**Background**
We supply drives to builders of packaging and assembly machines, and we want to sell a matching servo motor with each drive. The motor turns one machine axis and must hold it when the power fails. It plugs into the builder's ready-made cables. Returns in this trade come mainly from coolant inside the motor and from feedback that has lost its zero.

**Goals**
- 4.68 N m continuously at stall, 2.82 N m at 5,000 rpm (1,480 W) and 16 N m at peak.
- Hold the full stall torque without power.
- Let each cable leave forward, to its own side or rearward, set by hand at installation.
- Let service reset the feedback zero after removing one cover, with the bearings undisturbed.
- Factory cost of no more than €260 at 10,000 motors a year.

**Constraints**
- Mounting: pilot 80 j6, 3 mm high; four 7 mm holes on a 100 mm circle, with M6 screw heads on the motor's side.
- Shaft end: plain, 19 k6 x 40 mm, with an M6 centre thread.
- Shaft load: 450 N across the middle of the shaft end, and 170 N pushing towards the motor.
- Room: 95 mm wide, 140 mm high and 235 mm behind the mounting face, with cables leaving forward.
- Mass: 6 kg at most.
- Drive: 560 V DC bus, 5.5 A continuous and 22 A peak; 24 V brake output; PTC input; resolver input, 7 V at 10 kHz.
- Cables: M23 plugs, 8-pin for power, brake and temperature, 12-place for feedback.
- Environment: IP65 with the cables plugged in, 40 °C ambient, oil mist and coolant splash.

## Design

**What the brief fixes**

The flange, shaft end, plugs and drive are given. Three load cases size the rest: stall torque sets the heat, 5,000 rpm sets the voltage, and 450 N on the shaft end sets the front bearing. Stations below are measured from the mounting face.

**Fitting the torque between four bolts**

1. *Direct drive.* A gearbox would need a motor faster than 5,000 rpm and add length and play. The rotor sits on the output shaft.

2. *Ribbed tube.* A round body filling the 95 mm square would have a radius of 47.5 mm. The bolt heads begin at 50 - 5 = 45 mm, so it would cover them. I use an 82.4 mm tube with four flat ribs, flush with an 84 mm flange. The corners stay open for the bolts, and are 1 mm deeper over the first 31 mm.

3. *Stator 76 mm across, 87 mm long.* Wire of 0.71 mm has 0.396 mm² of copper, so 4.73 A gives 11.9 A/mm². A 58 mm stack would need 17.9 A/mm² for the same torque. Potting helps carry the heat to the housing.

4. *Thirty-eight turns per tooth.* A 560 V bus gives about 560/√2 = 396 V between phases. The winding is estimated at 65 V per 1,000 rpm, or 325 V at 5,000 rpm. With 48 turns it would make 410 V and miss the speed. With 30 turns, the hot torque constant falls from 0.99 to 0.78 N m/A, and stall needs 6.0 A against the drive's 5.5 A.

5. *Twelve teeth, ten poles.* Cogging repeats every 6 degrees (360/60), so three magnet rows, each turned 2 degrees from the last, spread it out. One-piece laminations keep the bore as stamped; separate teeth would wind more easily but add joints and assembly. The running gap is (44 - 43)/2 = 0.5 mm.

**Keeping stator and rotor in place when hot**

6. *Stator: shrink fit plus resin.* The fit is 0.065 to 0.175 mm tight. At its loosest it lets go with the housing at 113 °C, so resin cast between six housing ribs also holds the stator.

7. *Rotor: shrink fit, no key.* The core's 22 H7 bore on a 22.04 h5 seat leaves at least 0.010 mm of interference. Counting only the 25.5 mm ring inside the core's holes, the pressure is 206,000 x 0.010/22 x (1 - (22/25.5)²)/2 = 12 MPa. With friction of 0.12 that carries about 95 N m, against a 16 N m peak.

8. *Plain steel in the rotor.* Its flux is nearly steady, so the cost aim decides for 1.21 mm DC01 sheet. The stator needs 0.5 mm M400-50A.

**Bearings that know which way to push**

9. A 6204 in front is fixed both ways; a 6202 behind floats. Their centres are 155.5 mm apart and the load acts 37 mm ahead of the first, so the front bearing carries 450 x 192.5/155.5 = 557 N. Bending there is 450 x 37/785 = 21 MPa in the 20 mm shaft.

10. Three nested wave washers press the shaft forward with 180 N at their nominal height, just above the 170 N thrust.

**Brake, feedback and the way for the wires**

11. *Brake behind the stator.* Ahead of it, its leads would have to cross the winding. A bought spring-applied unit holds 5.3 N m. A flat on its side makes room for the stator's plug and leads.

12. *Resolver behind the rear bearing.* Ahead of that bearing, setting zero would mean opening the bearing support. Here it lies under the cover, held by three clamps. Its stator turns 25 degrees each way; its rotor is set roughly before the nut is tightened.

13. *A plug that mates blind.* Soldered leads would have to fold into the closing joint. Instead a board in the potting joins the coils and carries a socket, and the rear housing carries the plug. The plug stops 1.2 mm short of the socket's floor, with 2.8 mm of contact engaged, so the housings close metal to metal.

14. *Bought swivelling M23 elbows.* Straight connectors would put plug and cable bend above the motor. The elbows keep the height to 84 + 41.2 = 125.2 mm.

**Closing every path for coolant**

15. The joint's O-ring is squeezed from 1.5 to 1.15 mm, or 23%, as is the cover gasket. The connectors have O-rings at base and swivel. The shaft's lip runs at π x 0.020 x 83.3 = 5.2 m/s beside a warm bearing, with little to wet it, so I choose FKM for its heat resistance.

**Making 10,000 a year**

- Housing: A356, gravity die-cast round a sand core, then turned and drilled. Its walls run from 3 mm to about 10 mm at the rib edges, and pressure casting would tend to leave pores there. Iron would add about 1.2 kg to an estimated 0.7 kg and break the mass limit.
- Rear housing and cover: A380, pressure die-cast with draft; seats and sealing faces are machined.
- Laminations: stamped and bonded. The rotor packs are reamed after bonding.
- End insulators: moulded PPS-GF40, with rounded humps under the wire.
- Slot liners: extruded PPSU, cut to length.
- Shaft: C45, turned, milled, induction hardened and ground.
- Balance rings and resolver spacer: turned. Resolver clamps: stamped.
- Gasket, grommets and label: die-cut.
- Board: etched FR4.
- Bought: bearings, seals, brake, resolver, connectors, magnets, thermistor, plugs, wire, resin and fasteners.

**Order of assembly**

1. Stack the stator, insulate it, wind it and solder on the board.
2. Wire the rear housing on the bench; fit washers, rear bearing and brake.
3. Shrink rings and packs onto the shaft, glue and band the magnets, and fit the brake hub. Press on the rear end by its bearing's inner ring, backing the shaft itself so that no force crosses the balls.
4. Shrink the stator into the hot housing and pot it, flange down.
5. Bond in the front bearing and fit its shim and circlip. Press in the rotor, backing the inner ring, then fit the shaft circlip and four M4 screws.
6. Fit and set the resolver, close the cover and press in the shaft seal.

For service, four screws free the cover and expose the resolver. The potted winding cannot be repaired.

**Check against the brief**

- Stall, rated and peak torque: to be tested. Estimates are 4.73 A at stall and 19 A at peak, within the drive's limits.
- Holding: met at the brake's rating, 5.3 N m against 4.68; its maker must confirm the torque when hot.
- Cable directions: met. Each elbow turns from -30 to 210 degrees with its neighbour turned outward.
- Resetting zero: met, under one cover.
- Shaft load: met for bending stress, 450 x 30/673 = 20 MPa in the 19 mm circlip groove, or 100 MPa with a notch factor of 5, against about 250 MPa for C45 in fatigue. The preload has only 10 N to spare, and a hot aluminium housing outgrows the shaft and relaxes the washers. At 180/2.1 = 86 N/mm, 0.12 mm of growth, or about 70 K, uses it up. A further 0.3 mm shim must add 26 N; hot preload and bearing life are to be tested.
- Room: met; 84.2 mm wide with the label, 125.2 mm high, 210 mm long, against 95, 140 and 235.
- Mass: met by estimate, 5.0 to 5.4 kg against 6.
- Pilot: met. Its limits are those of 80 j6, -0.007 and +0.012 mm. A lower limit of -0.009 mm would miss j6 and give up to 0.002 mm more play.
- Bolt circle, shaft end, drive inputs and M23 plugs: met; four 7 mm holes on 100 mm, 19 k6 x 40 mm with M6, 24 V brake, PTC, resolver for 7 V at 10 kHz, 8 pins and 12 places.
- IP65 and running at 40 °C: to be tested. The current density makes heat the main risk. Copper loss at stall, 3 x 4.73² x 1.4 Ω = 94 W cold, grows by half at 150 °C; the winding's temperature must be worked out, and the stack lengthened if it is too high.
- Cost: not costed; parts and labour must be summed against €260 before release. Plain rotor sheet, one-piece laminations, castings and bought brake and connectors serve it.

design.py (build123d, millimetres) builds the pieces and their assembly, and ends with product, the parts list, where each made piece names the folder of its shop programs. Its other words: bodies: what moves as one, the first standing still; joins: how the copies of a body hold; joints: a tree, each at 0 in the pose drawn; after: joints that move first; holds_by: the pair that keeps a setting, or hand, or load; stops: copies that meet at the end of a range; springs: their two ends; cables: drawn only; order: each copy with the way it comes from, and how far; show: about six seconds of the product at work; stands: false if it is held, hung or bolted down; mounted: what a wall, door or bench holds; part_of: the larger machine; in_place: wound, tied or threaded where it sits; carries: the load of its use; yearly: how many are made in a year; spec: the ratings, loads, sizes and flows of such a product; drives: what moves each axis; tools: tool points with their payload; tolerances: datums, sizes and fits that matter, by piece. Part 1 of 3:

FILE: design.py
"""Servo motor, 84 mm frame, with holding brake, resolver and two swivelling M23 connectors.

Pieces on the shaft's axis are built with z along the shaft toward the rear and y up. Stations (_AT, _END)
are measured from the mounting face, angles from the top toward the power connector.
"""
import functools
import math

from build123d import *


# Flange: IEC 60072 FF100, pilot 80 j6, four holes of 7 on a circle of 100
FRAME = 84
FLANGE_T = 7.5
FLANGE_R, FLANGE_BLEND = 5, 1.5
PILOT_D, PILOT_H = 80, 3
PILOT_LIMITS = (-0.007, 0.012)
BOLT_CIRCLE, BOLT_HOLE, BOLT_EDGE = 100, 7, 0.6
RECESS_D, RECESS_FLOOR_D, RECESS_AT = 54.5, 52, 0.5
EDGE = 0.5  # usual chamfer
SEAM = 0.3  # broken edges of the flange and at the housing's joint

# Body: a tube with four flat ribs
TUBE_R = 41.2
RIB_W = 49.4
RIB_DRAFT = 3
RIB_R, ROOT_R = 1.5, 1
RELIEF_DEPTH, RELIEF_END, RELIEF_RAMP = 1, 31, 1.5  # room for the mounting bolts' heads
REAR_AT, REAR_END, COVER_END = 146.5, 181, 210
LABEL_L, LABEL_W, LABEL_R, LABEL_T, LABEL_AT = 80, 42, 3, 0.2, 35.5

# Front bearing 6204 and lip seal in one bore; circlips DIN 472 47 x 1.75 and DIN 471 20 x 1.2
FRONT_BEARING = (20, 47, 14, 28.6)  # bore, outside, width, inner ring
FRONT_BEARING_AT = 10
FRONT_BEARING_END = FRONT_BEARING_AT + FRONT_BEARING[2]
FRONT_SEAT_D = 47.02  # H7; the outer ring is bonded, so that it can't creep when the seat is hot
BORE_CLIP_T, BORE_GROOVE_D, BORE_GROOVE_W = 1.75, 49.5, 1.85
FRONT_SHIM_BORE, FRONT_SHIM_T = 37, BORE_GROOVE_W - BORE_CLIP_T  # picked to take up the circlip's play
SHAFT_CLIP_T, SHAFT_GROOVE_W, SHAFT_GROOVE_DEPTH = 1.2, 1.3, 0.5
SEAL_W, SEAL_AT = 7, 1  # behind the shaft's shoulder, clear of a hub that is drawn home
BOSS_D, BOSS_BORE, BOSS_END = 55, 41, 26.5
WEB_AT, WEB_R, WEB_RIBS, WEB_RIB_T, WEB_RIB_END = 2.5, 3, 6, 4, 21
CORE_DRAFT, WALL_DRAFT = 2, 1

# Stator: 12 teeth, 38 turns of 0.71 wire on each; 65 V at 1000 rpm, 1.08 N m/A cold and 0.99 hot
SHEET = 0.5
STACK_AT, STACK = 34, 87
STACK_END = STACK_AT + STACK
LAMINATIONS = round(STACK / SHEET)
# The shrink fit is 0.065 to 0.175 tight, and at its loosest grips until the housing is at 113 C. The potting, cast in the housing between its ribs, holds the stator without play at any heat.
STATOR_D, STATOR_BORE, SHRINK = 76, 44, 0.1
SHEET_LIMITS = (-0.015, 0.075)  # the rim, in a bore of H6; its die starts near the low limit and wears larger
TEETH, TOOTH_W, TIP_AT, SLOT_FLOOR, SLOT_MOUTH = 12, 6, 23.5, 33.3, 2.4
HALF_PITCH = 180 / TEETH
NOTCH_W, NOTCH_DEPTH, NOTCH_R = 4, 1.5, 0.3
END_ROOM_D, LEAD_ROOM_D = 72, 76.3
LINER_T, LINER_R, LINER_LIP, LINER_OVER = 0.5, 0.3, 0.8, 1
CAP_D, CAP_WALL, CAP_H, CAP_BORE, CAP_PLATE = 70.8, 1.5, 6.5, 44.6, 1
HUMP_H, HUMP_R, LIP_W, LIP_T, CAP_DRAFT = 2.4, 1.3, 9, 1.1, 1
COIL_FROM, COIL_TO, COIL_GAP, COIL_WIRE = 24.25, 31.8, 2, 0.71  # the winding needle passes through the gap
WIRE_OUT, WRAP_AT, WRAP_H = 30.5, 6.8, 2.1  # where the wire leaves an end turn, and its three turns round the pin
# Two neighbouring coils are wound in one run from pin to pin, in opposite senses; the angles are the middles of these pairs
PAIRS = [HALF_PITCH * (4 * k + 2) for k in range(TEETH // 2)]
TERMINAL_R, TERMINAL_SPREAD, TERMINAL_POST_D = 35, 25, 3
TERMINAL_D, TERMINAL_L, TERMINAL_FOOT, TERMINAL_PRESS = 1.2, 10, 2.5, 0.1
STANDOFF_H, PEG_ANGLES, PEG_D, PEG_H = 10, PAIRS[1:4:2], 2, 3.5  # the pegs enter the board before the pins, and fit one way only
POTTING_END = 135
BOARD_D, BOARD_BORE, BOARD_T = 74.4, 46, 1.6
BOARD_AT = STACK_END + STANDOFF_H
POWER_HOLE, SENSOR_HOLE, PEG_HOLE = 1.6, 0.8, 2.2
SENSOR_D, SENSOR_L, SENSOR_R, SENSOR_WIRE = 2.6, 7, 26.5, 0.6
SENSOR_TEETH, SENSOR_LEADS = (-15, 45, 75), (15.5, 11)  # one bead on a coil of each phase, and the two ends of their chain

# Stator socket on the board and its plug on the rear housing: they mate as the housings close
SOCKET_ANGLE, SOCKET_R, SOCKET_L, SOCKET_W, SOCKET_H, SOCKET_FLOOR = 30, 31.3, 24.8, 5.8, 6.7, 1.2
PHASE_WAYS, SENSOR_WAYS = {"U": (1, 0), "V": (-4.25, 0), "W": (-9.5, 0)}, {"PTC 1": (7.5, -1), "PTC 2": (7.5, 1)}  # along the row, outward
PHASE_CONTACT, SENSOR_CONTACT = (1.4, 2.4), (0.6, 1.2)  # pin, sleeve
SILO_D, SENSOR_SILO, SILO_L, SILO_PLAY = 3.7, (2.3, 4.1), 5.5, 0.3
PLUG_W, PLUG_FLANGE, PLUG_BACK, PLUG_EAR_X, CONTACT_SUNK = 4.8, 2, 5, 16.3, 3
PLUG_RIB_D = 5.4

# Rotor: 10 poles in three rows
POLES, ROWS, SKEW = 10, 3, 2
ROTOR_SHEET, PACK = 1.21, 24  # the rotor's flux is nearly steady, so plain sheet serves
ROW_L = PACK * ROTOR_SHEET
ROTOR_END = STACK_AT + ROWS * ROW_L
ROTOR_BORE, ROTOR_PRESS, CORE_R, MAGNET_SEAT = 22, 0.04, 19.8, 18.2  # bore H7 on a seat ground to h5: this fit alone carries the torque
CORE_HOLES, CORE_HOLE_D, CORE_HOLE_R, PUNCH_R = 5, 3.5, 14.5, 0.25
MAGNET_W, MAGNET_T, MAGNET_EDGE, MAGNET_L, MAGNET_PLAY = 10.4, 3, 1.2, 28.4, 0.1
BAND_D = 43
RING_D, RING_BORE, RING_T = 41, 21.97, 4  # brass grows more than the shaft, so it sits tighter than the core

# Shaft: end 19 k6 x 40 to IEC 60072, centre hole DIN 332 DS M6
SHAFT_D, SHAFT_L, SHAFT_CHAMFER = 19, 40, 1
SHOULDER_RELIEF, SHOULDER_EDGE = 0.15, 0.1  # the shoulder is square and lies in the mounting face; the wheel runs out in the relief
CENTRE_MOUTH, CENTRE_BORE, CENTRE_BORE_L, CENTRE_THREAD, CENTRE_THREAD_L, CENTRE_DRILL_L = 9.6, 6.4, 5, 6, 16, 21
COLLAR_D, COLLAR_END = 25, STACK_AT - RING_T
SEAT_END = ROTOR_END + RING_T + EDGE
NECK_D = 21.5
HUB_BORE, HUB_AT, HUB_L = 18, 131, 16
HUB_END = HUB_AT + HUB_L
KEY_W, KEY_H, KEY_L, KEY_DEPTH, KEY_RISE = 6, 4, 14, 2.5, 1.6  # DIN 6885-3 A, the low form
KEY_AT = HUB_AT + HUB_L / 2
REAR_BEARING = (15, 35, 11, 21.4)  # 6202
REAR_BEARING_AT = 167
REAR_BEARING_END = REAR_BEARING_AT + REAR_BEARING[2]
JOURNAL_END = REAR_BEARING_END - EDGE
TAIL_D, TAIL_END, TAIL_THREAD, TAIL_PITCH, SHAFT_END = 12, 197.5, 10, 1, 206.3
TAIL_RELIEF_D, TAIL_RELIEF_W, TAIL_CENTRE = 8.5, 2, 4
SEAT_FIT, SLIP = 0.008, 0.02  # shaft end k6 and bearing seats k5; sliding seats f7
END_K6, FRONT_K5, REAR_K5 = (0.002, 0.015), (0.002, 0.011), (0.001, 0.009)  # limits to ISO 286

# Brake: 5.3 N m, 24 V
BRAKE_D, BRAKE_AT, BRAKE_END, BRAKE_BORE = 62, 138, 170, 26
PLATE_T, PLATE_BORE, DISC_D, DISC_T, ARMATURE_T, AIR_GAP = 3, 32, 50, 4, 4, 0.2
DISC_AT = BRAKE_AT + PLATE_T
ARMATURE_AT = DISC_AT + DISC_T
MAGNET_BODY_AT = ARMATURE_AT + ARMATURE_T + AIR_GAP
BRAKE_COIL_R, POCKET_END = (20, 25.5), 163
SPRINGS, SPRING_CIRCLE_R, SPRING_D, SPRING_WIRE = 6, 17, 4.6, 0.9
SPACER_CIRCLE_R, SPACER_ANGLES, SPACER_D, SPACER_SCREW_L = 28.2, (90, 210, 330), 5, 16
SPLINES, SPLINE_TIP_R, SPLINE_ROOT_R, ARMATURE_BORE = 24, 14.2, 12.7, 29.4  # the hub reaches 2 past the disc, into the armature
BRAKE_FLAT = 27.5  # the way for the stator's plug and leads
BRAKE_PILOT_D, BRAKE_PILOT_L, BRAKE_PILOT_STEP = 42, 4, 1.2
BRAKE_SCREW_R, BRAKE_SCREW_ANGLES, BRAKE_THREAD_L = 26.5, (75, 180, 285), 6.2
BRAKE_DOWEL_ANGLE, BRAKE_DOWEL_D, BRAKE_DOWEL_OUT = 215, 4, 3
BRAKE_SOCKET_ANGLE, BRAKE_LEAD_ANGLES = 33, {"brake-": 15, "brake+": 18}  # in the window

# Keyed plugs of brake and resolver, under the cover: ways, pitch, thickness, length, and how far they enter their sockets
BRAKE_PLUG, RESOLVER_PLUG = (2, 2, 3, 11, 7), (6, 1.5, 2.5, 6, 4)
SHROUD = 0.6

# Rear housing
# The spigot centres the rear bearing to the stator, H7 on f7; the stator's shrink fit draws the register in by 0.01 to 0.03.
# Its end carries the stator's plug, which stays 1.2 short of its socket's floor
SPIGOT_PLAY, SPIGOT_L, SPIGOT_EDGE = 0.03, 4, 0.3
SPIGOT_D = LEAD_ROOM_D - SPIGOT_PLAY
PILOT_PLAY = 0.1  # at the pilots of brake and cover
BAY_X, BAY_Y, BAY_W, BAY_H, BAY_R = 16, 30.4, 11, 16, 2.5  # cored behind the edges of pad and bottom rib
# O-rings of 1.5 cord: at the joint it is squeezed by 23%, round the rear bearing by 15%
CORD, GROOVE_W, JOINT_GROOVE_DEPTH, GROOVE_LAND, GROOVE_BEND = 1.5, 2, 1.15, 0.8, 3
SEAT_GROOVE_D, SEAT_GROOVE_AT = 37.55, 171.5  # the ring keeps the floating bearing from creeping
PAD_W, PAD_R, NARROW_RIB_W = 59, 2, 34
EAR_T, POCKET_L, POCKET_X = 4, 17, 34
SCREW_X, SCREW_Y = 38, 21.2  # housing screws M4, their heads 0.5 clear of the pockets' cast walls
DOWEL_D, DOWEL_L, DOWEL_XY = 2.5, 12, (39.4, 14.5)  # the spigot centres; the dowel clocks, before the stator's plug meets its socket
DOWEL_HOLE_L, DOWEL_WAY_L, DOWEL_PRESS, DOWEL_PLAY = 5, 8, 0.02, 0.2
BRAKE_ROOM_D, WALL_AT = 71.4, 176.5
POST_D = 8
REAR_SEAT_D, SHIM_BORE, SHIM_T, WALL_BORE = 35.02, 25, 0.5, 30  # the rear bearing floats; the wall's bore clears the resolver's winding
WAVES, WAVE_T, WAVE_H = 3, 0.4, 1.7  # nested, they press with 180 N, more than the shaft's rated thrust
SHIM_AT = REAR_BEARING_END + WAVE_H + (WAVES - 1) * WAVE_T
WINDOW_R, WINDOW_W, WINDOW_ANGLE, WINDOW_SPAN = 26.7, 7, 30, 22
RESOLVER_D, RESOLVER_L, RESOLVER_AT, RESOLVER_ROTOR_D = 36.8, 16, 184, 20  # size 15
RESOLVER_END = RESOLVER_AT + RESOLVER_L
RESOLVER_SOCKET_ANGLE, RESOLVER_SOCKET_R, RESOLVER_SOCKET_L = -60, 14.8, 5  # midway between two clamps, so the stator turns 25 degrees each way
SPANNER_R, SPANNER_ANGLES, SPANNER_HOLE = 16.3, (60, 180), 2  # holes for the pin spanner that sets zero
RESOLVER_SEAT_D, RESOLVER_BOSS_D = 36.84, 43
CLAMP_ANGLES, CLAMP_SCREW_R, CLAMP_L, CLAMP_W, CLAMP_T, CLAMP_R = (0, 120, 240), 22.3, 12, 9, 3.04, 1.5
LOBE_W, LOBE_REACH, HEEL_FROM, HEEL_H = 7, 28.8, 25.5, 0.3  # each lobe ends in a heel as high as the resolver
EARTH_R, EARTH_ANGLE, EARTH_BOSS_D, EARTH_AT, LUG_TURN = 26.2, 97, 6.5, 187, 86
COVER_PILOT_D, COVER_PILOT_BORE, COVER_PILOT_H = 67, 61.6, 2.5  # this ring centres the cover
SPACER_OD, SPACER_EDGE = 18, 0.3

# Cover
COVER_AT = REAR_END
GASKET_T, GASKET_GAP = 1.5, 1.15  # free and squeezed; the thinnest sheet, 1.3, is still squeezed by 12%
GASKET_BED_R, GASKET_R, GASKET_HOLE = 40.3, 39.9, 3.2  # the lip round the bed closes on the rear housing
COVER_LEDGE = COVER_PILOT_H + EDGE
COVER_RIB_W, COVER_DRAFT, COVER_R = 31, 1, 0.8
COVER_ROOM_R, COVER_FLOOR = 37.7, 2.5
COVER_SCREW_R, COVER_BOSS_W, COVER_BOSS_REACH, COVER_SINK_D, COVER_SINK_L = 37.3, 6, 31.2, 6, 3.4

# Connectors: M23 x 1 angled receptacles, flange 25.6 square with screws at 19.8
CONNECTOR_X, CONNECTOR_AT, LEAD_HOLE = 16, 160, 17
BASE_W, BASE_R, BASE_PITCH, BASE_EAR, BASE_SHOULDER, BASE_H = 25.6, 3, 19.8, 2.3, 8.5, 11.4
NECK_OD, BARREL_D, BARREL_H, BARREL_FROM, MOUTH_AT, MOUTH_THREAD, MOUTH_BORE = 25, 26, 28, -21.5, -42.5, 23, 20.4
HOOD_TOP, HOOD_SPLIT, HOOD_SCREW_AT = 41.2, 35, 9.8
HOOD_FACET = 12.6  # the back's corners are cut off, and a driver passes them on its way to the base's screws
HOOD_SCREW_L, HOOD_THREAD_L = 10, 6.5
HOOD_SEAL_R, HOOD_SEAL_W, HOOD_GROOVE_W, HOOD_GROOVE_DEPTH, HOOD_SEAL_PROUD = 9.8, 1.2, 1.9, 0.65, 0.18
FLUTES, FLUTE_SPAN, FLUTE_R, FLUTE_DEPTH, FLUTES_FROM, FLUTES_TO = 12, 99, 4, 0.1, -15.5, 1
POWER_TIP, SIGNAL_TIP = 21.9, 22.8
SWIVEL_D, STUB_D, WAY_D, WAY_R, SLEEVE_AT, SLEEVE_END = 21, 18, 16, 12, 3, 6.5
INSERT_D, POWER_FACE, SIGNAL_FACE, PIN_TIP = 18, -31, -35, -41
CRIMP_END, INSERT_END = -21, -13  # each contact ends 8 deep in its own chamber
EARTH_SPRING_AT, EARTH_SPRING_L = -26, 3
PIN_CIRCLE_R, SIGNAL_CIRCLE_R, SIGNAL_INNER_R = 6.1, 5.8, 2.4
POWER_PINS = {"U": None, "V": -62, "W": 0, "PE": 62, "brake+": 118, "brake-": 160, "PTC 2": 200, "PTC 1": 242}  # seen from the front
SIGNAL_PLACES, SIGNAL_USED = 9, (0, 1, 4, 5, 6, 7)
THICK_LEAD, THIN_LEAD = 1.7, 1
LEAD_R = 32.8  # the circle on which the resolver's leads pass the brake
GROMMET_T, GROMMET_GRIP = 1.5, 0.1

TAP_DRILL = {2.5: 2.05, 3: 2.5, 4: 3.3, 6: 5}
CLEARANCE = {2.5: 2.9, 3: 3.4, 4: 4.5}
PITCH = {2.5: 0.45, 3: 0.5, 4: 0.7, 6: 1}
HOUSING_TAP, COVER_TAP, CLAMP_TAP, BASE_TAP, PLUG_TAP = (9.2, 10.5), (6, 7), (7.7, 8.7), (4.6, 5.4), (6.8, 7.6)  # thread, drilled depth
UP = (Align.CENTER, Align.CENTER, Align.MIN)


def sin(angle):
    return math.sin(math.radians(angle))


def cos(angle):
    return math.cos(math.radians(angle))


def tan(angle):
    return math.tan(math.radians(angle))


def polar(radius, angle):
    """A place in a piece on the shaft's axis."""
    return (-radius * sin(angle), radius * cos(angle))


def in_row(x, y=0.0):
    """A place in the row of the stator's socket, in a piece on the shaft's axis."""
    out = SOCKET_R + y
    return (x * cos(SOCKET_ANGLE) - out * sin(SOCKET_ANGLE), x * sin(SOCKET_ANGLE) + out * cos(SOCKET_ANGLE))


def corners(x, y):
    return [(x, y), (-x, y), (-x, -y), (x, -y)]


def section(points):
    """Half a section of (radius, z) points, to be revolved about z."""
    with BuildSketch(Plane.XZ) as half:
        Polygon(*points, align=None)
    return half.sketch


def tapped_hole(size, depths):
    """A blind hole down from z = 0: the thread at its major diameter, then the tap drill and its point."""
    thread, drilled = depths
    core = TAP_DRILL[size] / 2
    with BuildPart() as hole:
        revolve(section([(0, 0), (size / 2, 0), (size / 2, -thread), (core, -thread), (core, -drilled), (0, -drilled - core * tan(20))]), Axis.Z)
    return hole.part


def outline(radius, side, top, bottom, z=0):
    """The body's section: a tube with flat ribs of these widths at its sides, top and bottom."""
    half, flare = FRAME / 2, FRAME / 2 * tan(RIB_DRAFT)
    with BuildSketch(Plane.XY.offset(z)) as shape:
        Circle(radius)
        for turn, width in ((0, side), (90, top), (180, side), (270, bottom)):
            Polygon((0, -width / 2 - flare), (half, -width / 2), (half, width / 2), (0, width / 2 + flare), align=None, rotation=turn)
        tips = [v for v in shape.vertices() if math.hypot(v.X, v.Y) > radius + 0.1]
        fillet(tips, RIB_R)
        roots = [v for v in shape.vertices() if abs(math.hypot(v.X, v.Y) - radius) < 1e-4]
        fillet(roots, ROOT_R)
    return shape.sketch


# ---------------------------------------------------------------- housings

@functools.cache
def housing_blank():
    """Flange and ribbed body as one solid, cored round the bearing boss."""
    ramp = RELIEF_RAMP / RELIEF_DEPTH
    with BuildPart() as lead_in:
        extrude(outline(TUBE_R, RIB_W, RIB_W, RIB_W, RELIEF_END), REAR_AT - RELIEF_END)
        revolve(section([(TUBE_R - RELIEF_DEPTH, RELIEF_END), (FRAME, RELIEF_END), (FRAME, RELIEF_END + ramp * (FRAME - TUBE_R + RELIEF_DEPTH))]), Axis.Z, mode=Mode.SUBTRACT)
    with BuildPart() as blank:
        extrude(outline(TUBE_R - RELIEF_DEPTH, RIB_W, RIB_W, RIB_W), REAR_AT)
        add(lead_in.part)
        with BuildSketch():
            RectangleRounded(FRAME, FRAME, FLANGE_R)
        extrude(amount=FLANGE_T)
        with BuildSketch(Plane.XZ) as blend:
            waist = TUBE_R - RELIEF_DEPTH
            Polygon((0, 0), (FRAME / 2 - 0.1, 0), (FRAME / 2 - 0.1, FLANGE_T), (waist, FLANGE_T), (waist, 2 * FLANGE_T), (0, 2 * FLANGE_T), align=None)
            fillet(blend.vertices().sort_by_distance((waist, FLANGE_T, 0))[0], FLANGE_BLEND)
        revolve(axis=Axis.Z)
        add(end_room(), mode=Mode.SUBTRACT)
    return blank.part


@functools.cache
def end_room():
    """The cored room for the front coil ends, with ribs between wall and bearing boss."""
    lean = tan(CORE_DRAFT)
    with BuildPart() as room:
        revolve(section([(0, BOSS_END), (BOSS_D / 2, BOSS_END), (BOSS_D / 2 + (BOSS_END - WEB_AT) * lean, WEB_AT),
                         (END_ROOM_D / 2 - (STACK_AT - WEB_AT) * tan(WALL_DRAFT), WEB_AT), (END_ROOM_D / 2, STACK_AT), (0, STACK_AT)]), Axis.Z)
        fillet(room.edges().filter_by(GeomType.CIRCLE).group_by(Axis.Z)[0], WEB_R)
        root = WEB_RIB_T / 2 + WEB_RIB_END * lean
        for k in range(WEB_RIBS):
            with BuildSketch(Plane.YZ.rotated((0, 0, (k + 0.5) * 360 / WEB_RIBS))):
                Polygon((-root, 0), (root, 0), (WEB_RIB_T / 2, WEB_RIB_END), (-WEB_RIB_T / 2, WEB_RIB_END), align=None)
            extrude(amount=FRAME / 2, mode=Mode.SUBTRACT)
    return room.part


def nose_profile():
    """What is turned from the front, from the pilot's face inward."""
    seat, groove = FRONT_SEAT_D / 2, FRONT_BEARING_AT - BORE_GROOVE_W
    return [(RECESS_D / 2, -PILOT_H), (RECESS_FLOOR_D / 2, RECESS_AT), (seat + 0.3, RECESS_AT), (seat, RECESS_AT + 0.8),
            (seat, groove), (BORE_GROOVE_D / 2, groove), (BORE_GROOVE_D / 2, FRONT_BEARING_AT), (seat, FRONT_BEARING_AT),
            (seat, FRONT_BEARING_END), (BOSS_BORE / 2, FRONT_BEARING_END), (BOSS_BORE / 2, BOSS_END)]


def stator_bore_profile():
    """What is turned from the rear, from the joint face inward."""
    room = LEAD_ROOM_D / 2
    return [(room + SPIGOT_EDGE, REAR_AT), (room, REAR_AT - 1), (room, STACK_END + 2), (STATOR_D / 2, STACK_END + 1), (STATOR_D / 2, STACK_AT), (END_ROOM_D / 2 - 1, STACK_AT)]


def make_housing():
    with BuildPart() as housing:
        add(housing_blank())
        chamfer(housing.faces().sort_by(Axis.Z)[0].outer_wire().edges(), SEAM)
        chamfer(housing.faces().sort_by(Axis.Z)[-1].outer_wire().edges(), SEAM)
        revolve(section([(0, 0), (0, -PILOT_H), (PILOT_D / 2 - EDGE, -PILOT_H), (PILOT_D / 2, EDGE - PILOT_H), (PILOT_D / 2, 0)]), Axis.Z)
        revolve(section([(0, -PILOT_H), *nose_profile(), (0, BOSS_END)]), Axis.Z, mode=Mode.SUBTRACT)
        revolve(section([(0, REAR_AT), *stator_bore_profile(), (0, STACK_AT)]), Axis.Z, mode=Mode.SUBTRACT)
        with Locations(Plane.XY.rotated((180, 0, 0))):
            with PolarLocations(BOLT_CIRCLE / 2, 4, 45):
                CounterSinkHole(BOLT_HOLE / 2, BOLT_HOLE / 2 + BOLT_EDGE, FLANGE_T + 1, 90)
        with Locations(*[(x, y, REAR_AT) for x, y in corners(SCREW_X, SCREW_Y)]):
            add(tapped_hole(4, HOUSING_TAP), mode=Mode.SUBTRACT)
        with Locations((*DOWEL_XY, REAR_AT)):
            Hole((DOWEL_D - DOWEL_PRESS) / 2, DOWEL_HOLE_L)
    return housing.part


def rear(station):
    """A station in the rear housing, whose origin is its joint face."""
    return station - REAR_AT


def screw_pocket(sx, sy):
    """Room to drop a housing screw in behind its ear."""
    floor = NARROW_RIB_W / 2
    with BuildPart() as pocket:
        with BuildSketch(Plane.XY.offset(EAR_T)) as shape:
            Polygon(*[(sx * x, sy * y) for x, y in ((POCKET_X, floor + (FRAME / 2 - POCKET_X) * tan(RIB_DRAFT)), (FRAME / 2, floor), (FRAME / 2, PAD_W / 2), (POCKET_X, PAD_W / 2))][::sx * sy], align=None)
            fillet(shape.vertices().sort_by_distance((0, 0, 0))[0], RIB_R)
        extrude(amount=POCKET_L + 2)
        with BuildSketch(Plane.XZ):
            Polygon(*[(sx * x, z) for x, z in ((POCKET_X, EAR_T + POCKET_L), (FRAME / 2, EAR_T + POCKET_L + 1), (FRAME / 2, 30), (POCKET_X, 30))][::sx], align=None)
        extrude(amount=FRAME / 2, both=True, mode=Mode.SUBTRACT)
    return pocket.part


def pad_corner(side):
    """What rounds the pad's front corner, where it stands out beside the main housing's rib."""
    edge = PAD_W / 2
    with BuildPart() as corner:
        with BuildSketch(Plane.XZ.offset(-FRAME / 2)):
            with Locations((side * edge, 0)):
                Rectangle(2 * PAD_R, 2 * PAD_R)
            with Locations((side * (edge - PAD_R), PAD_R)):
                Circle(PAD_R + 0.05, mode=Mode.SUBTRACT)
        extrude(amount=FRAME / 4, dir=(side * sin(RIB_DRAFT), -cos(RIB_DRAFT), 0))
        Cylinder(TUBE_R, 4 * PAD_R, mode=Mode.SUBTRACT)
    return corner.part


def window(angle, grow=0.0, z=0.0):
    with BuildSketch(Plane.XY.offset(z)) as shape:
        with BuildLine(mode=Mode.PRIVATE):
            middle = CenterArc((0, 0), WINDOW_R, 90 + angle - WINDOW_SPAN / 2, WINDOW_SPAN)
        SlotArc(middle, WINDOW_W + 2 * grow)
    return shape.sketch


@functools.cache
def rear_housing_blank():
    """The rear housing with all that is cast, and none of its bores and holes."""
    wall, back = rear(WALL_AT), rear(REAR_END)
    with BuildPart() as blank:
        extrude(outline(TUBE_R, RIB_W, PAD_W, RIB_W), EAR_T)
        extrude(outline(TUBE_R, NARROW_RIB_W, PAD_W, RIB_W, EAR_T), back - EAR_T)
        for sx, sy in corners(1, 1):
            add(screw_pocket(sx, sy), mode=Mode.SUBTRACT)
        for side in (-1, 1):
            add(pad_corner(side), mode=Mode.SUBTRACT)
        with Locations((0, 0, -SPIGOT_L)):
            Cylinder(SPIGOT_D / 2, SPIGOT_L, align=UP)
        add(brake_room(), mode=Mode.SUBTRACT)
        # Resolver boss with its clamp lobes and the earth boss
        high = RESOLVER_END - REAR_END
        with BuildSketch(Plane.XY.offset(back + high)) as boss:
            Circle(RESOLVER_BOSS_D / 2)
            for angle in CLAMP_ANGLES:
                with Locations(Location(polar(LOBE_REACH / 2, angle), angle)):
                    RectangleRounded(LOBE_W, LOBE_REACH, 1.5)
            fillet([v for v in boss.vertices() if abs(math.hypot(v.X, v.Y) - RESOLVER_BOSS_D / 2) < 1e-4], 1.5)
        extrude(amount=-high, taper=-CORE_DRAFT)
        with BuildSketch(Plane.XY.offset(rear(EARTH_AT))):
            with Locations(Location(polar(EARTH_R - EARTH_BOSS_D / 2, EARTH_ANGLE), EARTH_ANGLE + 90)):
                SlotCenterToCenter(EARTH_BOSS_D, EARTH_BOSS_D)
        extrude(amount=REAR_END - EARTH_AT, taper=-CORE_DRAFT)
        inner = COVER_PILOT_BORE / 2
        revolve(section([(inner, back), (COVER_PILOT_D / 2, back), (COVER_PILOT_D / 2, back + COVER_PILOT_H), (inner + 0.2, back + COVER_PILOT_H)]), Axis.Z)
        for angle in (WINDOW_ANGLE, -WINDOW_ANGLE):
            extrude(window(angle, 0, wall), back - wall, taper=-2 * CORE_DRAFT, mode=Mode.SUBTRACT)  # ways for the leads
    return blank.part


@functools.cache
def brake_room():
    """The cored room round the bearing boss, the posts that carry the brake and the two ribs that carry the stator's plug."""
    wall, seat, nose, lean = rear(WALL_AT), rear(BRAKE_END), rear(REAR_BEARING_AT) - EDGE, tan(CORE_DRAFT)
    pilot = (BRAKE_PILOT_D - PILOT_PLAY) / 2
    with BuildPart() as room:
        revolve(section([(0, -SPIGOT_L), (BRAKE_ROOM_D / 2, -SPIGOT_L), (BRAKE_ROOM_D / 2 - (wall + SPIGOT_L) * lean, wall), (pilot + BRAKE_PILOT_STEP + (wall - seat) * lean, wall),
                         (pilot + BRAKE_PILOT_STEP, seat), (pilot, seat), (pilot, nose + EDGE), (pilot - EDGE, nose), (0, nose)]), Axis.Z)
        fillet(room.edges().filter_by(GeomType.CIRCLE).group_by(Axis.Z)[-1], 1)
        with BuildSketch(Plane.XY.offset(-SPIGOT_L)):
            with Locations(*corners(BAY_X, BAY_Y)):
                RectangleRounded(BAY_W, BAY_H, BAY_R)
        extrude(amount=wall + SPIGOT_L, taper=CORE_DRAFT / 2)
        with BuildSketch(Plane.XY.offset(seat)):
            for angle in (*BRAKE_SCREW_ANGLES, BRAKE_DOWEL_ANGLE):
                with Locations(Location(polar(BRAKE_SCREW_R - POST_D / 2, angle), angle + 90)):
                    SlotOverall(2 * POST_D, POST_D)
        extrude(amount=wall - seat, taper=-CORE_DRAFT, mode=Mode.SUBTRACT)
        with BuildSketch(Plane.XY.offset(-SPIGOT_L)):
            with Locations(*plug_screws()):
                Circle(PLUG_RIB_D / 2)
        extrude(amount=wall + SPIGOT_L, taper=-CORE_DRAFT / 2, mode=Mode.SUBTRACT)
    return room.part


def plug_screws():
    return [in_row(side * PLUG_EAR_X) for side in (-1, 1)]


def joint_loop(grow=0.0):
    """What the O-ring of the housings' joint runs round: the spigot and the four bays."""
    round_r, aside = (SPIGOT_D + GROOVE_W) / 2 + grow, GROOVE_LAND + GROOVE_W / 2 + grow
    with BuildSketch() as loop:
        Circle(round_r)
        RectangleRounded(2 * (BAY_X + aside) + BAY_W, 2 * (BAY_Y + aside) + BAY_H, BAY_R + aside)
        fillet([v for v in loop.vertices() if abs(math.hypot(v.X, v.Y) - round_r) < 1e-4 and abs(v.Y) > 1], GROOVE_BEND - grow)
    return loop.sketch


def rear_bore_profile():
    """Bearing seat, wave washer's shoulder, resolver seat and the relief under its clamps, from the front."""
    nose, seat, shoulder = rear(REAR_BEARING_AT) - EDGE, REAR_SEAT_D / 2, rear(SHIM_AT) + SHIM_T
    resolver, end = RESOLVER_SEAT_D / 2, rear(RESOLVER_END) - HEEL_H
    return [(seat + EDGE, nose), (seat, nose + EDGE), (seat, shoulder), (WALL_BORE / 2, shoulder), (WALL_BORE / 2, rear(RESOLVER_AT)),
            (resolver, rear(RESOLVER_AT)), (resolver, end - EDGE), (resolver + EDGE, end), (HEEL_FROM - HEEL_H, end), (HEEL_FROM, end + HEEL_H)]


def base_screws(x):
    """The four screws of the connector at x, as (x, station in the rear housing)."""
    return [(x + dx, rear(CONNECTOR_AT) + dz) for dx, dz in corners(BASE_PITCH / 2, BASE_PITCH / 2)]


def make_rear_housing():
    back, spigot, pilot_top = rear(REAR_END), SPIGOT_D / 2, rear(REAR_END) + COVER_PILOT_H
    with BuildPart() as housing:
        add(rear_housing_blank())
        bore = rear_bore_profile()
        revolve(section([(0, bore[0][1]), *bore, (0, bore[-1][1])]), Axis.Z, mode=Mode.SUBTRACT)
        revolve(section([(spigot - SPIGOT_EDGE, -SPIGOT_L), (spigot, -SPIGOT_L), (spigot, SPIGOT_EDGE - SPIGOT_L)]), Axis.Z, mode=Mode.SUBTRACT)
        revolve(section([(COVER_PILOT_D / 2 - 0.3, pilot_top), (COVER_PILOT_D / 2, pilot_top - 0.3), (COVER_PILOT_D / 2, pilot_top)]), Axis.Z, mode=Mode.SUBTRACT)
        with Locations((0, 0, rear(SEAT_GROOVE_AT))):
            Cylinder(SEAT_GROOVE_D / 2, GROOVE_W, align=UP, mode=Mode.SUBTRACT)
        with BuildSketch():
            add(joint_loop(GROOVE_W / 2))
            add(joint_loop(-GROOVE_W / 2), mode=Mode.SUBTRACT)
        extrude(amount=JOINT_GROOVE_DEPTH, mode=Mode.SUBTRACT)
        with Locations(*[Location((x, y, -SPIGOT_L), (180, 0, 0)) for x, y in plug_screws()]):
            add(tapped_hole(2.5, PLUG_TAP), mode=Mode.SUBTRACT)
        with Locations(*[(x, y, EAR_T) for x, y in corners(SCREW_X, SCREW_Y)]):
            Hole(CLEARANCE[4] / 2, EAR_T)
        with Locations(DOWEL_XY):
            Cylinder((DOWEL_D + DOWEL_PLAY) / 2, DOWEL_WAY_L, align=UP, mode=Mode.SUBTRACT)
        with Locations((*polar(BRAKE_SCREW_R, BRAKE_DOWEL_ANGLE), back)):
            Hole((BRAKE_DOWEL_D + DOWEL_PLAY) / 2, REAR_END - BRAKE_END)
        with Locations(*[(*polar(BRAKE_SCREW_R, a), back) for a in BRAKE_SCREW_ANGLES]):
            Hole(CLEARANCE[4] / 2, REAR_END - BRAKE_END)
        with Locations(*[(*polar(COVER_SCREW_R, a), back) for a in range(0, 360, 90)]):
            add(tapped_hole(3, COVER_TAP), mode=Mode.SUBTRACT)
        with Locations(*[(*polar(CLAMP_SCREW_R, a), rear(RESOLVER_END) - HEEL_H) for a in CLAMP_ANGLES]):
            add(tapped_hole(3, CLAMP_TAP), mode=Mode.SUBTRACT)
        with Locations((*polar(EARTH_R, EARTH_ANGLE), rear(EARTH_AT))):
            add(tapped_hole(3, COVER_TAP), mode=Mode.SUBTRACT)
        for x in (-CONNECTOR_X, CONNECTOR_X):
            with Locations(Location((x, FRAME / 2, rear(CONNECTOR_AT)), (-90, 0, 0))):
                CounterSinkHole(LEAD_HOLE / 2, LEAD_HOLE / 2 + EDGE, 18, 90)
            with Locations(*[Location((sx, FRAME / 2, sz), (-90, 0, 0)) for sx, sz in base_screws(x)]):
                add(tapped_hole(2.5, BASE_TAP), mode=Mode.SUBTRACT)
    return housing.part


def cover_room(width=COVER_BOSS_W, reach=COVER_BOSS_REACH):
    """The cover's hollow at its rim: a circle less the four screw bosses."""
    with BuildSketch() as room:
        Circle(COVER_ROOM_R)
        for turn in range(0, 360, 90):
            Polygon((reach, -width / 2), (reach + 10, -width / 2 - 2), (reach + 10, width / 2 + 2), (reach, width / 2), align=None, rotation=turn, mode=Mode.SUBTRACT)
        fillet([v for v in room.vertices() if max(abs(v.X), abs(v.Y)) < COVER_ROOM_R - 0.01 and min(abs(v.X), abs(v.Y)) > 1], 2)
    return room.sketch


@functools.cache
def cover_hollow():
    with BuildPart() as room:
        extrude(cover_room(), COVER_END - COVER_AT - COVER_FLOOR)
        draft(room.faces().sort_by(Axis.Z)[1:-1], Plane.XY, CORE_DRAFT)
        fillet(room.faces().sort_by(Axis.Z)[-1].edges(), 0.8)
    return room.part


@functools.cache
def cover_blank():
    with BuildPart() as blank:
        extrude(outline(TUBE_R, COVER_RIB_W, COVER_RIB_W, COVER_RIB_W), COVER_END - COVER_AT)
        draft(blank.faces().sort_by(Axis.Z)[1:-1], Plane.XY, COVER_DRAFT)
        fillet(blank.faces().sort_by(Axis.Z)[-1].edges(), COVER_R)
        add(cover_hollow(), mode=Mode.SUBTRACT)
    return blank.part


def cover_rim_profile():
    """The gasket's bed and the seat for the pilot ring, from the rim inward."""
    seat = (COVER_PILOT_D + PILOT_PLAY) / 2
    return [(GASKET_BED_R, 0), (GASKET_BED_R, GASKET_GAP), (seat, GASKET_GAP), (seat, COVER_LEDGE)]


def make_rear_cover():
    with BuildPart() as cover:
        add(cover_blank())
        revolve(section([(0, 0), *cover_rim_profile(), (0, COVER_LEDGE)]), Axis.Z, mode=Mode.SUBTRACT)
        with Locations((0, 0, COVER_END - COVER_AT)):
            with PolarLocations(COVER_SCREW_R, 4):
                CounterBoreHole(CLEARANCE[3] / 2, COVER_SINK_D / 2, COVER_SINK_L)
    return cover.part


def make_housing_o_ring():
    """An O-ring 83 x 1.5 as it lies in its groove."""
    path = joint_loop().face().outer_wire()
    with BuildPart() as ring:
        with BuildSketch(Plane(path @ 0, z_dir=path % 0)):
            Circle(CORD / 2)
        sweep(path=path)
    return ring.part


def cover_gasket_shape():
    with BuildSketch() as shape:
        Circle(GASKET_R)
        add(cover_room(8, COVER_PILOT_D / 2 + 0.3), mode=Mode.SUBTRACT)
        with PolarLocations(COVER_SCREW_R + GASKET_HOLE, 4):
            SlotCenterToCenter(2 * GASKET_HOLE, GASKET_HOLE, mode=Mode.SUBTRACT)
    return shape.sketch


def make_cover_gasket():
    with BuildPart() as gasket:
        extrude(cover_gasket_shape(), GASKET_T)
    return gasket.part


def make_rating_label():
    with BuildPart() as label:
        with BuildSketch():
            RectangleRounded(LABEL_L, LABEL_W, LABEL_R)
        extrude(amount=LABEL_T)
    return label.part


# ---------------------------------------------------------------- stator

def slot_corners(inset=0.0):
    """One side of a slot about +x: its floor corner, the corner under the tooth's tip, and the tip's end."""
    flank, tip, floor = TOOTH_W / 2 + inset, TIP_AT + inset, SLOT_FLOOR - inset
    under = (tip * cos(HALF_PITCH) + flank * sin(HALF_PITCH), tip * sin(HALF_PITCH) - flank * cos(HALF_PITCH))
    end = (under[0] + (under[1] - SLOT_MOUTH / 2) * tan(HALF_PITCH), SLOT_MOUTH / 2)
    return (floor, floor * tan(HALF_PITCH) - flank / cos(HALF_PITCH)), under, end


def slot(inset=0.0):
    """A slot about +x, open to the bore."""
    side = [*slot_corners(inset), (STATOR_BORE / 2 - 1, SLOT_MOUTH / 2)]
    with BuildSketch() as shape:
        Polygon(*side, *[(x, -y) for x, y in reversed(side)], align=None)
        fillet([v for v in shape.vertices() if abs(v.Y) > SLOT_MOUTH], LINER_R + LINER_T - inset)
    return shape.sketch


def notch():
    """Behind a tooth, through the whole stack: it runs on the key of the stacking fixture and of the mandrel that sets the stator in its housing."""
    with BuildSketch() as shape:
        with Locations(Location(polar(STATOR_D / 2, HALF_PITCH), HALF_PITCH)):
            RectangleRounded(NOTCH_W, 2 * NOTCH_DEPTH, NOTCH_R)
    return shape.sketch


def make_stator_lamination():
    with BuildPart() as lamination:
        with BuildSketch():
            Circle((STATOR_D + SHRINK) / 2)
            Circle(STATOR_BORE / 2, mode=Mode.SUBTRACT)
            with PolarLocations(0, TEETH):
                add(slot(), mode=Mode.SUBTRACT)
            add(notch(), mode=Mode.SUBTRACT)
        extrude(amount=SHEET)
    return lamination.part


def make_slot_liner():
    under = slot_corners()[1]
    with BuildPart() as liner:
        with BuildSketch():
            add(slot())
            add(slot(LINER_T), mode=Mode.SUBTRACT)
            reach = LINER_R + LINER_T + LINER_LIP
            tip = Vector(under[0] + reach * sin(HALF_PITCH), under[1] - reach * cos(HALF_PITCH))
            along = Vector(cos(HALF_PITCH), sin(HALF_PITCH))
            mouth = [tip + along, tip - along * 3]
            Polygon(*[(p.X, p.Y) for p in mouth], *[(p.X, -p.Y) for p in reversed(mouth)], align=None, mode=Mode.SUBTRACT)
        extrude(amount=STACK + 2 * LINER_OVER)
    return liner.part


def make_end_insulator():
    inner, lean = CAP_D / 2 - CAP_WALL, CAP_H * tan(CAP_DRAFT)
    with BuildPart() as tooth:
        with BuildSketch(Plane.YZ.offset(TIP_AT - LIP_T / 2)) as hump:
            Rectangle(TOOTH_W, HUMP_H, align=(Align.CENTER, Align.MIN))
            fillet(hump.vertices().group_by(Axis.Y)[-1], HUMP_R)
        extrude(amount=inner + CAP_WALL / 3 - TIP_AT + LIP_T / 2)
        with BuildSketch():
            with Locations((TIP_AT - LIP_T / 2, 0)):
                Rectangle(LIP_T, LIP_W)
        extrude(amount=CAP_H, taper=CAP_DRAFT)
    with BuildPart() as cap:
        with BuildSketch():
            Circle(CAP_D / 2 - CAP_WALL / 2)
            Circle(CAP_BORE / 2, mode=Mode.SUBTRACT)
            with PolarLocations(0, TEETH):
                add(slot(), mode=Mode.SUBTRACT)
        extrude(amount=CAP_PLATE)
        revolve(section([(inner, 0), (CAP_D / 2, 0), (CAP_D / 2 - lean, CAP_H), (inner + lean, CAP_H)]), Axis.Z)
        with PolarLocations(0, TEETH, HALF_PITCH):
            add(tooth.part)
    return cap.part


def terminal_angles():
    """The twelve pins: the first and the second of each pair of coils."""
    return [pair + side * TERMINAL_SPREAD for pair in PAIRS for side in (-1, 1)]


def make_terminal_insulator():
    """The rear insulator also has posts for the pins, and stand-offs and two pegs for the board."""
    with BuildPart() as cap:
        add(make_end_insulator())
        for angles, height in ((terminal_angles(), CAP_H), (PAIRS, STANDOFF_H)):
            with BuildSketch():
                with Locations(*[polar(TERMINAL_R, a) for a in angles]):
                    Circle(TERMINAL_POST_D / 2)
            extrude(amount=height, taper=CAP_DRAFT / 2)
        with Locations(*[(*polar(TERMINAL_R, a), STANDOFF_H) for a in PEG_ANGLES]):
            add(peg())
        with Locations(*[(*polar(TERMINAL_R, a), CAP_H) for a in terminal_angles()]):
            Hole((TERMINAL_D - TERMINAL_PRESS) / 2, CAP_H - TERMINAL_FOOT)
    return cap.part


def peg():
    with BuildPart() as post:
        revolve(section([(0, 0), (PEG_D / 2, 0), (PEG_D / 2 - 0.05, PEG_H - 1), (PEG_D / 4, PEG_H), (0, PEG_H)]), Axis.Z)
    return post.part


def make_round_pin(d, length):
    with BuildPart() as pin:
        Cylinder(d / 2, length, align=UP)
        chamfer(pin.edges().filter_by(GeomType.CIRCLE), d / 4)
    return pin.part


def coil_build(u):
    """How thick the winding lies on its tooth at that distance from the axis."""
    return u * tan(HALF_PITCH) - COIL_GAP / 2 - TOOTH_W / 2 - LINER_T


def coil_turn(u, build):
    """The path of a turn round a tooth along +x, at that distance from the axis and that far out from the liner."""
    with BuildSketch(Plane.YZ.offset(u)) as turn:
        with Locations((0, STACK / 2)):
            RectangleRounded(TOOTH_W + 2 * (LINER_T + build), STACK + 2 * (HUMP_H + build), HUMP_R + build)
    return turn.sketch


@functools.cache
def coil_room(side):
    """All that a coil takes up, with its lead to the pin on that side and its half of the crossover to its partner."""
    aside, level = side * (TERMINAL_SPREAD - HALF_PITCH), STACK + WRAP_AT + WRAP_H / 2
    pin = Vector(TERMINAL_R * cos(aside), TERMINAL_R * sin(aside), level)
    lead_out, cross_out = Vector(WIRE_OUT, side * HUMP_R, level), Vector(WIRE_OUT, -side * HUMP_R, level)
    halfway = cross_out + Vector(-sin(HALF_PITCH), -side * cos(HALF_PITCH)) * (WIRE_OUT * sin(HALF_PITCH) - HUMP_R * cos(HALF_PITCH))
    with BuildPart() as room:
        extrude(coil_turn(COIL_FROM, coil_build(COIL_FROM)), COIL_TO - COIL_FROM)
        draft(room.faces().sort_by(Axis.X)[1:-1], Plane.YZ.offset(COIL_FROM), -HALF_PITCH)
        for corner, end in ((lead_out, pin), (cross_out, halfway)):
            foot = corner - Vector(0, 0, WRAP_AT / 2)
            with BuildLine():
                FilletPolyline(foot, corner, end, radius=COIL_WIRE)
            with BuildSketch(Plane(foot)):
                Circle(COIL_WIRE / 2)
            sweep()
        with Locations(pin):
            Cylinder(TERMINAL_D / 2 + COIL_WIRE, WRAP_H)
    return room.part


def coil(side):
    aside = side * (TERMINAL_SPREAD - HALF_PITCH)
    with BuildPart() as winding:
        add(coil_room(side))
        extrude(coil_turn(COIL_FROM, 0), COIL_TO - COIL_FROM, mode=Mode.SUBTRACT)
        with Locations((TERMINAL_R * cos(aside), TERMINAL_R * sin(aside), STACK)):
            Cylinder(TERMINAL_D / 2, STANDOFF_H, align=UP, mode=Mode.SUBTRACT)
    return winding.part


def make_coil():
    """The first coil of a pair, wound clockwise as seen from the bore."""
    return coil(-1)


def make_reverse_coil():
    """The second, wound on from the first, anticlockwise."""
    return coil(1)


def make_potting():
    """Cast in the housing, flange down, round an expanding mandrel: from the floor between the housing's ribs, through the slots, to 2.4 over the board."""
    bore, inner, room = CAP_BORE / 2, CAP_D / 2 - CAP_WALL / 2, LEAD_ROOM_D / 2
    with BuildPart() as potting:
        add(end_room())
        revolve(section([(bore, 0), (FRAME / 2, 0), (FRAME / 2, STACK_AT), (inner, STACK_AT), (inner, STACK_AT - CAP_PLATE), (bore, STACK_AT - CAP_PLATE)]), Axis.Z, mode=Mode.INTERSECT)
        revolve(section([(bore, STACK_END + CAP_PLATE), (inner, STACK_END + CAP_PLATE), (inner, STACK_END), (STATOR_D / 2, STACK_END), (STATOR_D / 2, STACK_END + 1),
                         (room, STACK_END + 2), (room, POTTING_END), (bore, POTTING_END)]), Axis.Z)
        with BuildSketch(Plane.XY.offset(STACK_AT - CAP_PLATE)):
            with PolarLocations(0, TEETH):
                add(slot(LINER_T))
            Circle(bore, mode=Mode.SUBTRACT)
        extrude(amount=STACK + 2 * CAP_PLATE)
        with Locations(Location((0, 0, STACK_AT), (180, 0, 0))):
            add(make_end_insulator(), mode=Mode.SUBTRACT)
        with Locations((0, 0, STACK_END)):
            add(make_terminal_insulator(), mode=Mode.SUBTRACT)
            add(make_thermistor(), mode=Mode.SUBTRACT)
        for side in (-1, 1):
            with Locations(*[Location((0, 0, STACK_AT), 90 + pair + side * HALF_PITCH) for pair in PAIRS]):
                add(coil_room(side), mode=Mode.SUBTRACT)
        with Locations((0, 0, BOARD_AT)):
            add(make_ring(BOARD_D, BOARD_BORE, BOARD_T), mode=Mode.SUBTRACT)
        with Locations(*[(*polar(TERMINAL_R, a), STACK_END + TERMINAL_FOOT) for a in terminal_angles()]):
            Cylinder(TERMINAL_D / 2, TERMINAL_L, align=UP, mode=Mode.SUBTRACT)
        for ways, (d, _) in ((PHASE_WAYS, PHASE_CONTACT), (SENSOR_WAYS, SENSOR_CONTACT)):
            with Locations(*[(*in_row(*way), SOCKET_PIN_AT) for way in ways.values()]):
                Cylinder(d / 2, BOARD_AT - SOCKET_PIN_AT, align=UP, mode=Mode.SUBTRACT)
        with BuildSketch(Plane.XY.offset(SOCKET_AT)):
            with Locations(Location(in_row(0), SOCKET_ANGLE)):
                add(socket_outline())
        extrude(amount=SOCKET_H, mode=Mode.SUBTRACT)
    return potting.part

def make_connection_board():
    holes = [*[(polar(TERMINAL_R, a), POWER_HOLE) for a in terminal_angles()], *[(in_row(*way), POWER_HOLE) for way in PHASE_WAYS.values()],
             *[(polar(SENSOR_R, a), SENSOR_HOLE) for a in SENSOR_LEADS], *[(in_row(*way), SENSOR_HOLE) for way in SENSOR_WAYS.values()],
             *[(polar(TERMINAL_R, a), PEG_HOLE) for a in PEG_ANGLES]]
    with BuildPart() as board:
        with BuildSketch():
            Circle(BOARD_D / 2)
            Circle(BOARD_BORE / 2, mode=Mode.SUBTRACT)
            for place, d in holes:
                with Locations(place):
                    Circle(d / 2, mode=Mode.SUBTRACT)
        extrude(amount=BOARD_T)
    return board.part


def make_thermistor():
    """Three sleeved beads in series, each lying on an end turn; z = 0 is the stack's end."""
    height = HUMP_H + coil_build(SENSOR_R) + SENSOR_D / 2 / cos(HALF_PITCH) + 0.01
    with BuildPart() as sensor:
        with BuildSketch(Plane.YZ.rotated((0, 0, SENSOR_TEETH[0]))):  # the two cores between the beads are drawn as one
            with Locations((SENSOR_R, height)):
                Circle(THIN_LEAD / 2)
        revolve(axis=Axis.Z, revolution_arc=SENSOR_TEETH[-1] - SENSOR_TEETH[0])
        with Locations(*[Plane((*polar(SENSOR_R, a), height), z_dir=(cos(a), sin(a), 0)) for a in SENSOR_TEETH]):
            Cylinder(SENSOR_D / 2, SENSOR_L)
        with Locations(*[(*polar(SENSOR_R, a), height) for a in SENSOR_LEADS]):
            Cylinder(SENSOR_WIRE / 2, STANDOFF_H + BOARD_T + EDGE - height, align=UP)
    return sensor.part


# ---------------------------------------------------------------- bought: inner plugs and sockets

SOCKET_AT, PLUG_AT = BOARD_AT + BOARD_T, REAR_AT - SPIGOT_L
SOCKET_PIN_AT, CONTACT_AT = BOARD_AT - 1, PLUG_AT - PLUG_FLANGE - SILO_L + EDGE


def socket_outline():
    with BuildSketch() as shape:
        RectangleRounded(SOCKET_L, SOCKET_W, 2)
    return shape.sketch


def silos(grow=0.0):
    """Each phase has a tube of its own, and the sensor's pair an oblong one, which is also the key."""
    with BuildSketch() as shape:
        with Locations(*PHASE_WAYS.values()):
            Circle((SILO_D + grow) / 2)
        with Locations((SENSOR_WAYS["PTC 1"][0], 0)):
            SlotOverall(SENSOR_SILO[1] + grow, SENSOR_SILO[0] + grow, rotation=90)
    return shape.sketch


def make_stator_socket():
    with BuildPart() as socket:
        extrude(socket_outline(), SOCKET_H)
        with BuildSketch(Plane.XY.offset(SOCKET_FLOOR)):
            add(silos(SILO_PLAY))
        extrude(amount=SOCKET_H, mode=Mode.SUBTRACT)
        chamfer([edge for wire in socket.faces().sort_by(Axis.Z)[-1].inner_wires() for edge in wire.edges()], 0.4)
        for ways, (d, _) in ((PHASE_WAYS, PHASE_CONTACT), (SENSOR_WAYS, SENSOR_CONTACT)):
            with Locations(*ways.values()):
                Cylinder(d / 2, SOCKET_FLOOR, align=UP, mode=Mode.SUBTRACT)
    return socket.part


def make_socket_pin(contact):
    return make_round_pin(contact[0], SOCKET_AT + SOCKET_H - 1 - SOCKET_PIN_AT)


def make_stator_plug():
    """Its flange bears on z = 0. The body floats 0.5 each way in the flange, though both are drawn as one"""
    with BuildPart() as plug:
        with BuildSketch(Plane.XY.offset(-PLUG_FLANGE)):
            add(silos())
        extrude(amount=-SILO_L)
        chamfer(plug.edges().group_by(Axis.Z)[0], 0.3)
        with BuildSketch():
            SlotCenterToCenter(2 * PLUG_EAR_X, PLUG_W)
            with GridLocations(2 * PLUG_EAR_X, 0, 2, 1):
                Circle(CLEARANCE[2.5] / 2, mode=Mode.SUBTRACT)
        extrude(amount=-PLUG_FLANGE)
        with BuildSketch():
            SlotCenterToCenter(-2 * PHASE_WAYS["W"][0], PLUG_W)
        extrude(amount=PLUG_BACK)
        for ways, (_, d) in ((PHASE_WAYS, PHASE_CONTACT), (SENSOR_WAYS, SENSOR_CONTACT)):
            with Locations(*[(x, y, PLUG_BACK) for x, y in ways.values()]):
                Hole(d / 2)
    return plug.part


def make_plug_contact(contact):
    pin, sleeve = contact
    with BuildPart() as socket:
        Cylinder(sleeve / 2, PLUG_AT + PLUG_BACK - CONTACT_SUNK - CONTACT_AT, align=UP)
        Cylinder(pin / 2, SILO_L - 1, align=UP, mode=Mode.SUBTRACT)
    return socket.part


def plug_section(plug):
    """Two corners are cut off as the key."""
    ways, pitch, thick = plug[:3]
    with BuildSketch() as shape:
        Rectangle(ways * pitch + EDGE, thick)
        chamfer(shape.vertices().group_by(Axis.Y)[-1], EDGE)
    return shape.sketch


def plug_ways(plug):
    ways, pitch = plug[:2]
    return [(k - (ways - 1) / 2) * pitch for k in range(ways)]


def make_small_plug(plug):
    """Its nose lies on z = 0, and the leads leave at the top; the contacts are left out"""
    with BuildPart() as body:
        extrude(plug_section(plug), plug[3])
        chamfer(body.edges().group_by(Axis.Z)[0], 0.2)
    return body.part


def make_small_socket(plug, length):
    ways, pitch, thick, _, depth = plug
    with BuildPart() as shroud:
        Box(ways * pitch + EDGE + 2 * SHROUD, thick + 2 * SHROUD, length, align=UP)
        with BuildSketch(Plane.XY.offset(length)):
            add(plug_section(plug))
        extrude(amount=-depth, mode=Mode.SUBTRACT)
    return shroud.part


# ---------------------------------------------------------------- rotor

def shaft_profile():
    """The shaft's outline from its front face to its tail."""
    end, front, seat = (SHAFT_D + SEAT_FIT) / 2, (FRONT_BEARING[0] + SEAT_FIT) / 2, (ROTOR_BORE + ROTOR_PRESS) / 2
    hub, journal, tail = (HUB_BORE - SLIP) / 2, (REAR_BEARING[0] + SEAT_FIT) / 2, (TAIL_D - SLIP) / 2
    clip_1, clip_2 = FRONT_BEARING_AT - SHAFT_GROOVE_W, HUB_END + SHAFT_GROOVE_W
    relief, groove_1, groove_2 = SHAFT_D / 2 - SHOULDER_RELIEF, FRONT_BEARING[0] / 2 - SHAFT_GROOVE_DEPTH, HUB_BORE / 2 - SHAFT_GROOVE_DEPTH
    return [(end - SHAFT_CHAMFER, -SHAFT_L), (end, SHAFT_CHAMFER - SHAFT_L), (end, -SHAFT_GROOVE_W),
            (relief, -SHAFT_GROOVE_W), (relief, 0), (front - SHOULDER_EDGE, 0), (front, 3 * SHOULDER_EDGE),
            (front, clip_1), (groove_1, clip_1), (groove_1, FRONT_BEARING_AT), (front, FRONT_BEARING_AT), (front, FRONT_BEARING_END),
            (COLLAR_D / 2, FRONT_BEARING_END), (COLLAR_D / 2, COLLAR_END), (seat, COLLAR_END), (seat, SEAT_END), (NECK_D / 2, SEAT_END + 1),
            (NECK_D / 2, HUB_AT), (hub, HUB_AT), (hub, HUB_END), (groove_2, HUB_END), (groove_2, clip_2), (hub, clip_2),
            (hub, REAR_BEARING_AT - 0.3), (hub - 0.3, REAR_BEARING_AT), (journal, REAR_BEARING_AT), (journal, JOURNAL_END - EDGE), (journal - EDGE, JOURNAL_END),
            (tail, JOURNAL_END), (tail, TAIL_END - EDGE), (tail - EDGE, TAIL_END), (TAIL_RELIEF_D / 2, TAIL_END), (TAIL_RELIEF_D / 2, TAIL_END + TAIL_RELIEF_W),
            (TAIL_THREAD / 2, TAIL_END + TAIL_RELIEF_W), (TAIL_THREAD / 2, SHAFT_END - 0.7), (TAIL_THREAD / 2 - 0.7, SHAFT_END)]


def make_shaft():
    cone, core = (CENTRE_MOUTH - CENTRE_BORE) / 2 / tan(30), TAP_DRILL[CENTRE_THREAD] / 2
    centre = [(0, CENTRE_DRILL_L + core * tan(20)), (core, CENTRE_DRILL_L), (core, CENTRE_THREAD_L), (CENTRE_THREAD / 2, CENTRE_THREAD_L),
              (CENTRE_THREAD / 2, CENTRE_BORE_L + 0.1), (CENTRE_BORE / 2, CENTRE_BORE_L), (CENTRE_BORE / 2, cone), (CENTRE_MOUTH / 2, 0)]
    with BuildPart() as shaft:
        revolve(section([*[(r, z - SHAFT_L) for r, z in centre], *shaft_profile(), (TAIL_CENTRE / 2, SHAFT_END), (0, SHAFT_END - TAIL_CENTRE / 2 / tan(30))]), Axis.Z)
        with BuildSketch(Plane.YZ.offset(HUB_BORE / 2 - KEY_DEPTH)):
            with Locations((0, KEY_AT)):
                SlotOverall(KEY_L, KEY_W, rotation=90)
        extrude(amount=KEY_W, mode=Mode.SUBTRACT)
    return shaft.part


def make_rotor_lamination():
    with BuildPart() as lamination:
        with BuildSketch() as shape:
            Circle(CORE_R)
            with PolarLocations(MAGNET_SEAT, POLES):
                Rectangle(MAGNET_T, MAGNET_W + MAGNET_PLAY, align=(Align.MIN, Align.CENTER), mode=Mode.SUBTRACT)
            fillet(shape.vertices(), PUNCH_R)
            Circle(ROTOR_BORE / 2, mode=Mode.SUBTRACT)
            with PolarLocations(CORE_HOLE_R, CORE_HOLES):
                Circle(CORE_HOLE_D / 2, mode=Mode.SUBTRACT)  # pins of the press tool set each pack's skew
        extrude(amount=ROTOR_SHEET)
    return lamination.part


def magnet_section():
    half, foot = MAGNET_W / 2, MAGNET_SEAT + 0.25
    with BuildSketch() as shape:
        with BuildLine():
            Polyline((MAGNET_SEAT + MAGNET_EDGE, half), (foot, half), (MAGNET_SEAT, half - 0.25), (MAGNET_SEAT, 0.25 - half), (foot, -half), (MAGNET_SEAT + MAGNET_EDGE, -half))
            ThreePointArc((MAGNET_SEAT + MAGNET_EDGE, -half), (MAGNET_SEAT + MAGNET_T, 0), (MAGNET_SEAT + MAGNET_EDGE, half))
        make_face()
    return shape.sketch


def make_magnet():
    with BuildPart() as magnet:
        extrude(magnet_section(), MAGNET_L)
    return magnet.part


def row_turn(row):
    return SKEW * (row - (ROWS - 1) / 2)


def make_magnet_band():
    with BuildPart() as band:  # the resin fills the valleys between the magnets
        for row in range(ROWS):
            with BuildSketch(Plane.XY.offset(row * ROW_L)):
                Circle(BAND_D / 2)
                Circle(CORE_R + 0.05, mode=Mode.SUBTRACT)
                with PolarLocations(0, POLES, row_turn(row)):
                    add(magnet_section(), mode=Mode.SUBTRACT)
            extrude(amount=ROW_L)
    return band.part


def make_ring(outside, bore, length, edge=0.0):
    with BuildPart() as ring:
        Cylinder(outside / 2, length, align=UP)
        Cylinder(bore / 2, length, align=UP, mode=Mode.SUBTRACT)
        if edge:
            chamfer(ring.edges().filter_by(GeomType.CIRCLE), edge)
    return ring.part


def make_balance_ring():
    with BuildPart() as ring:
        Cylinder(RING_D / 2, RING_T, align=UP)
        Cylinder(RING_BORE / 2, RING_T, align=UP, mode=Mode.SUBTRACT)
        chamfer(ring.edges().filter_by(GeomType.CIRCLE), EDGE)
    return ring.part
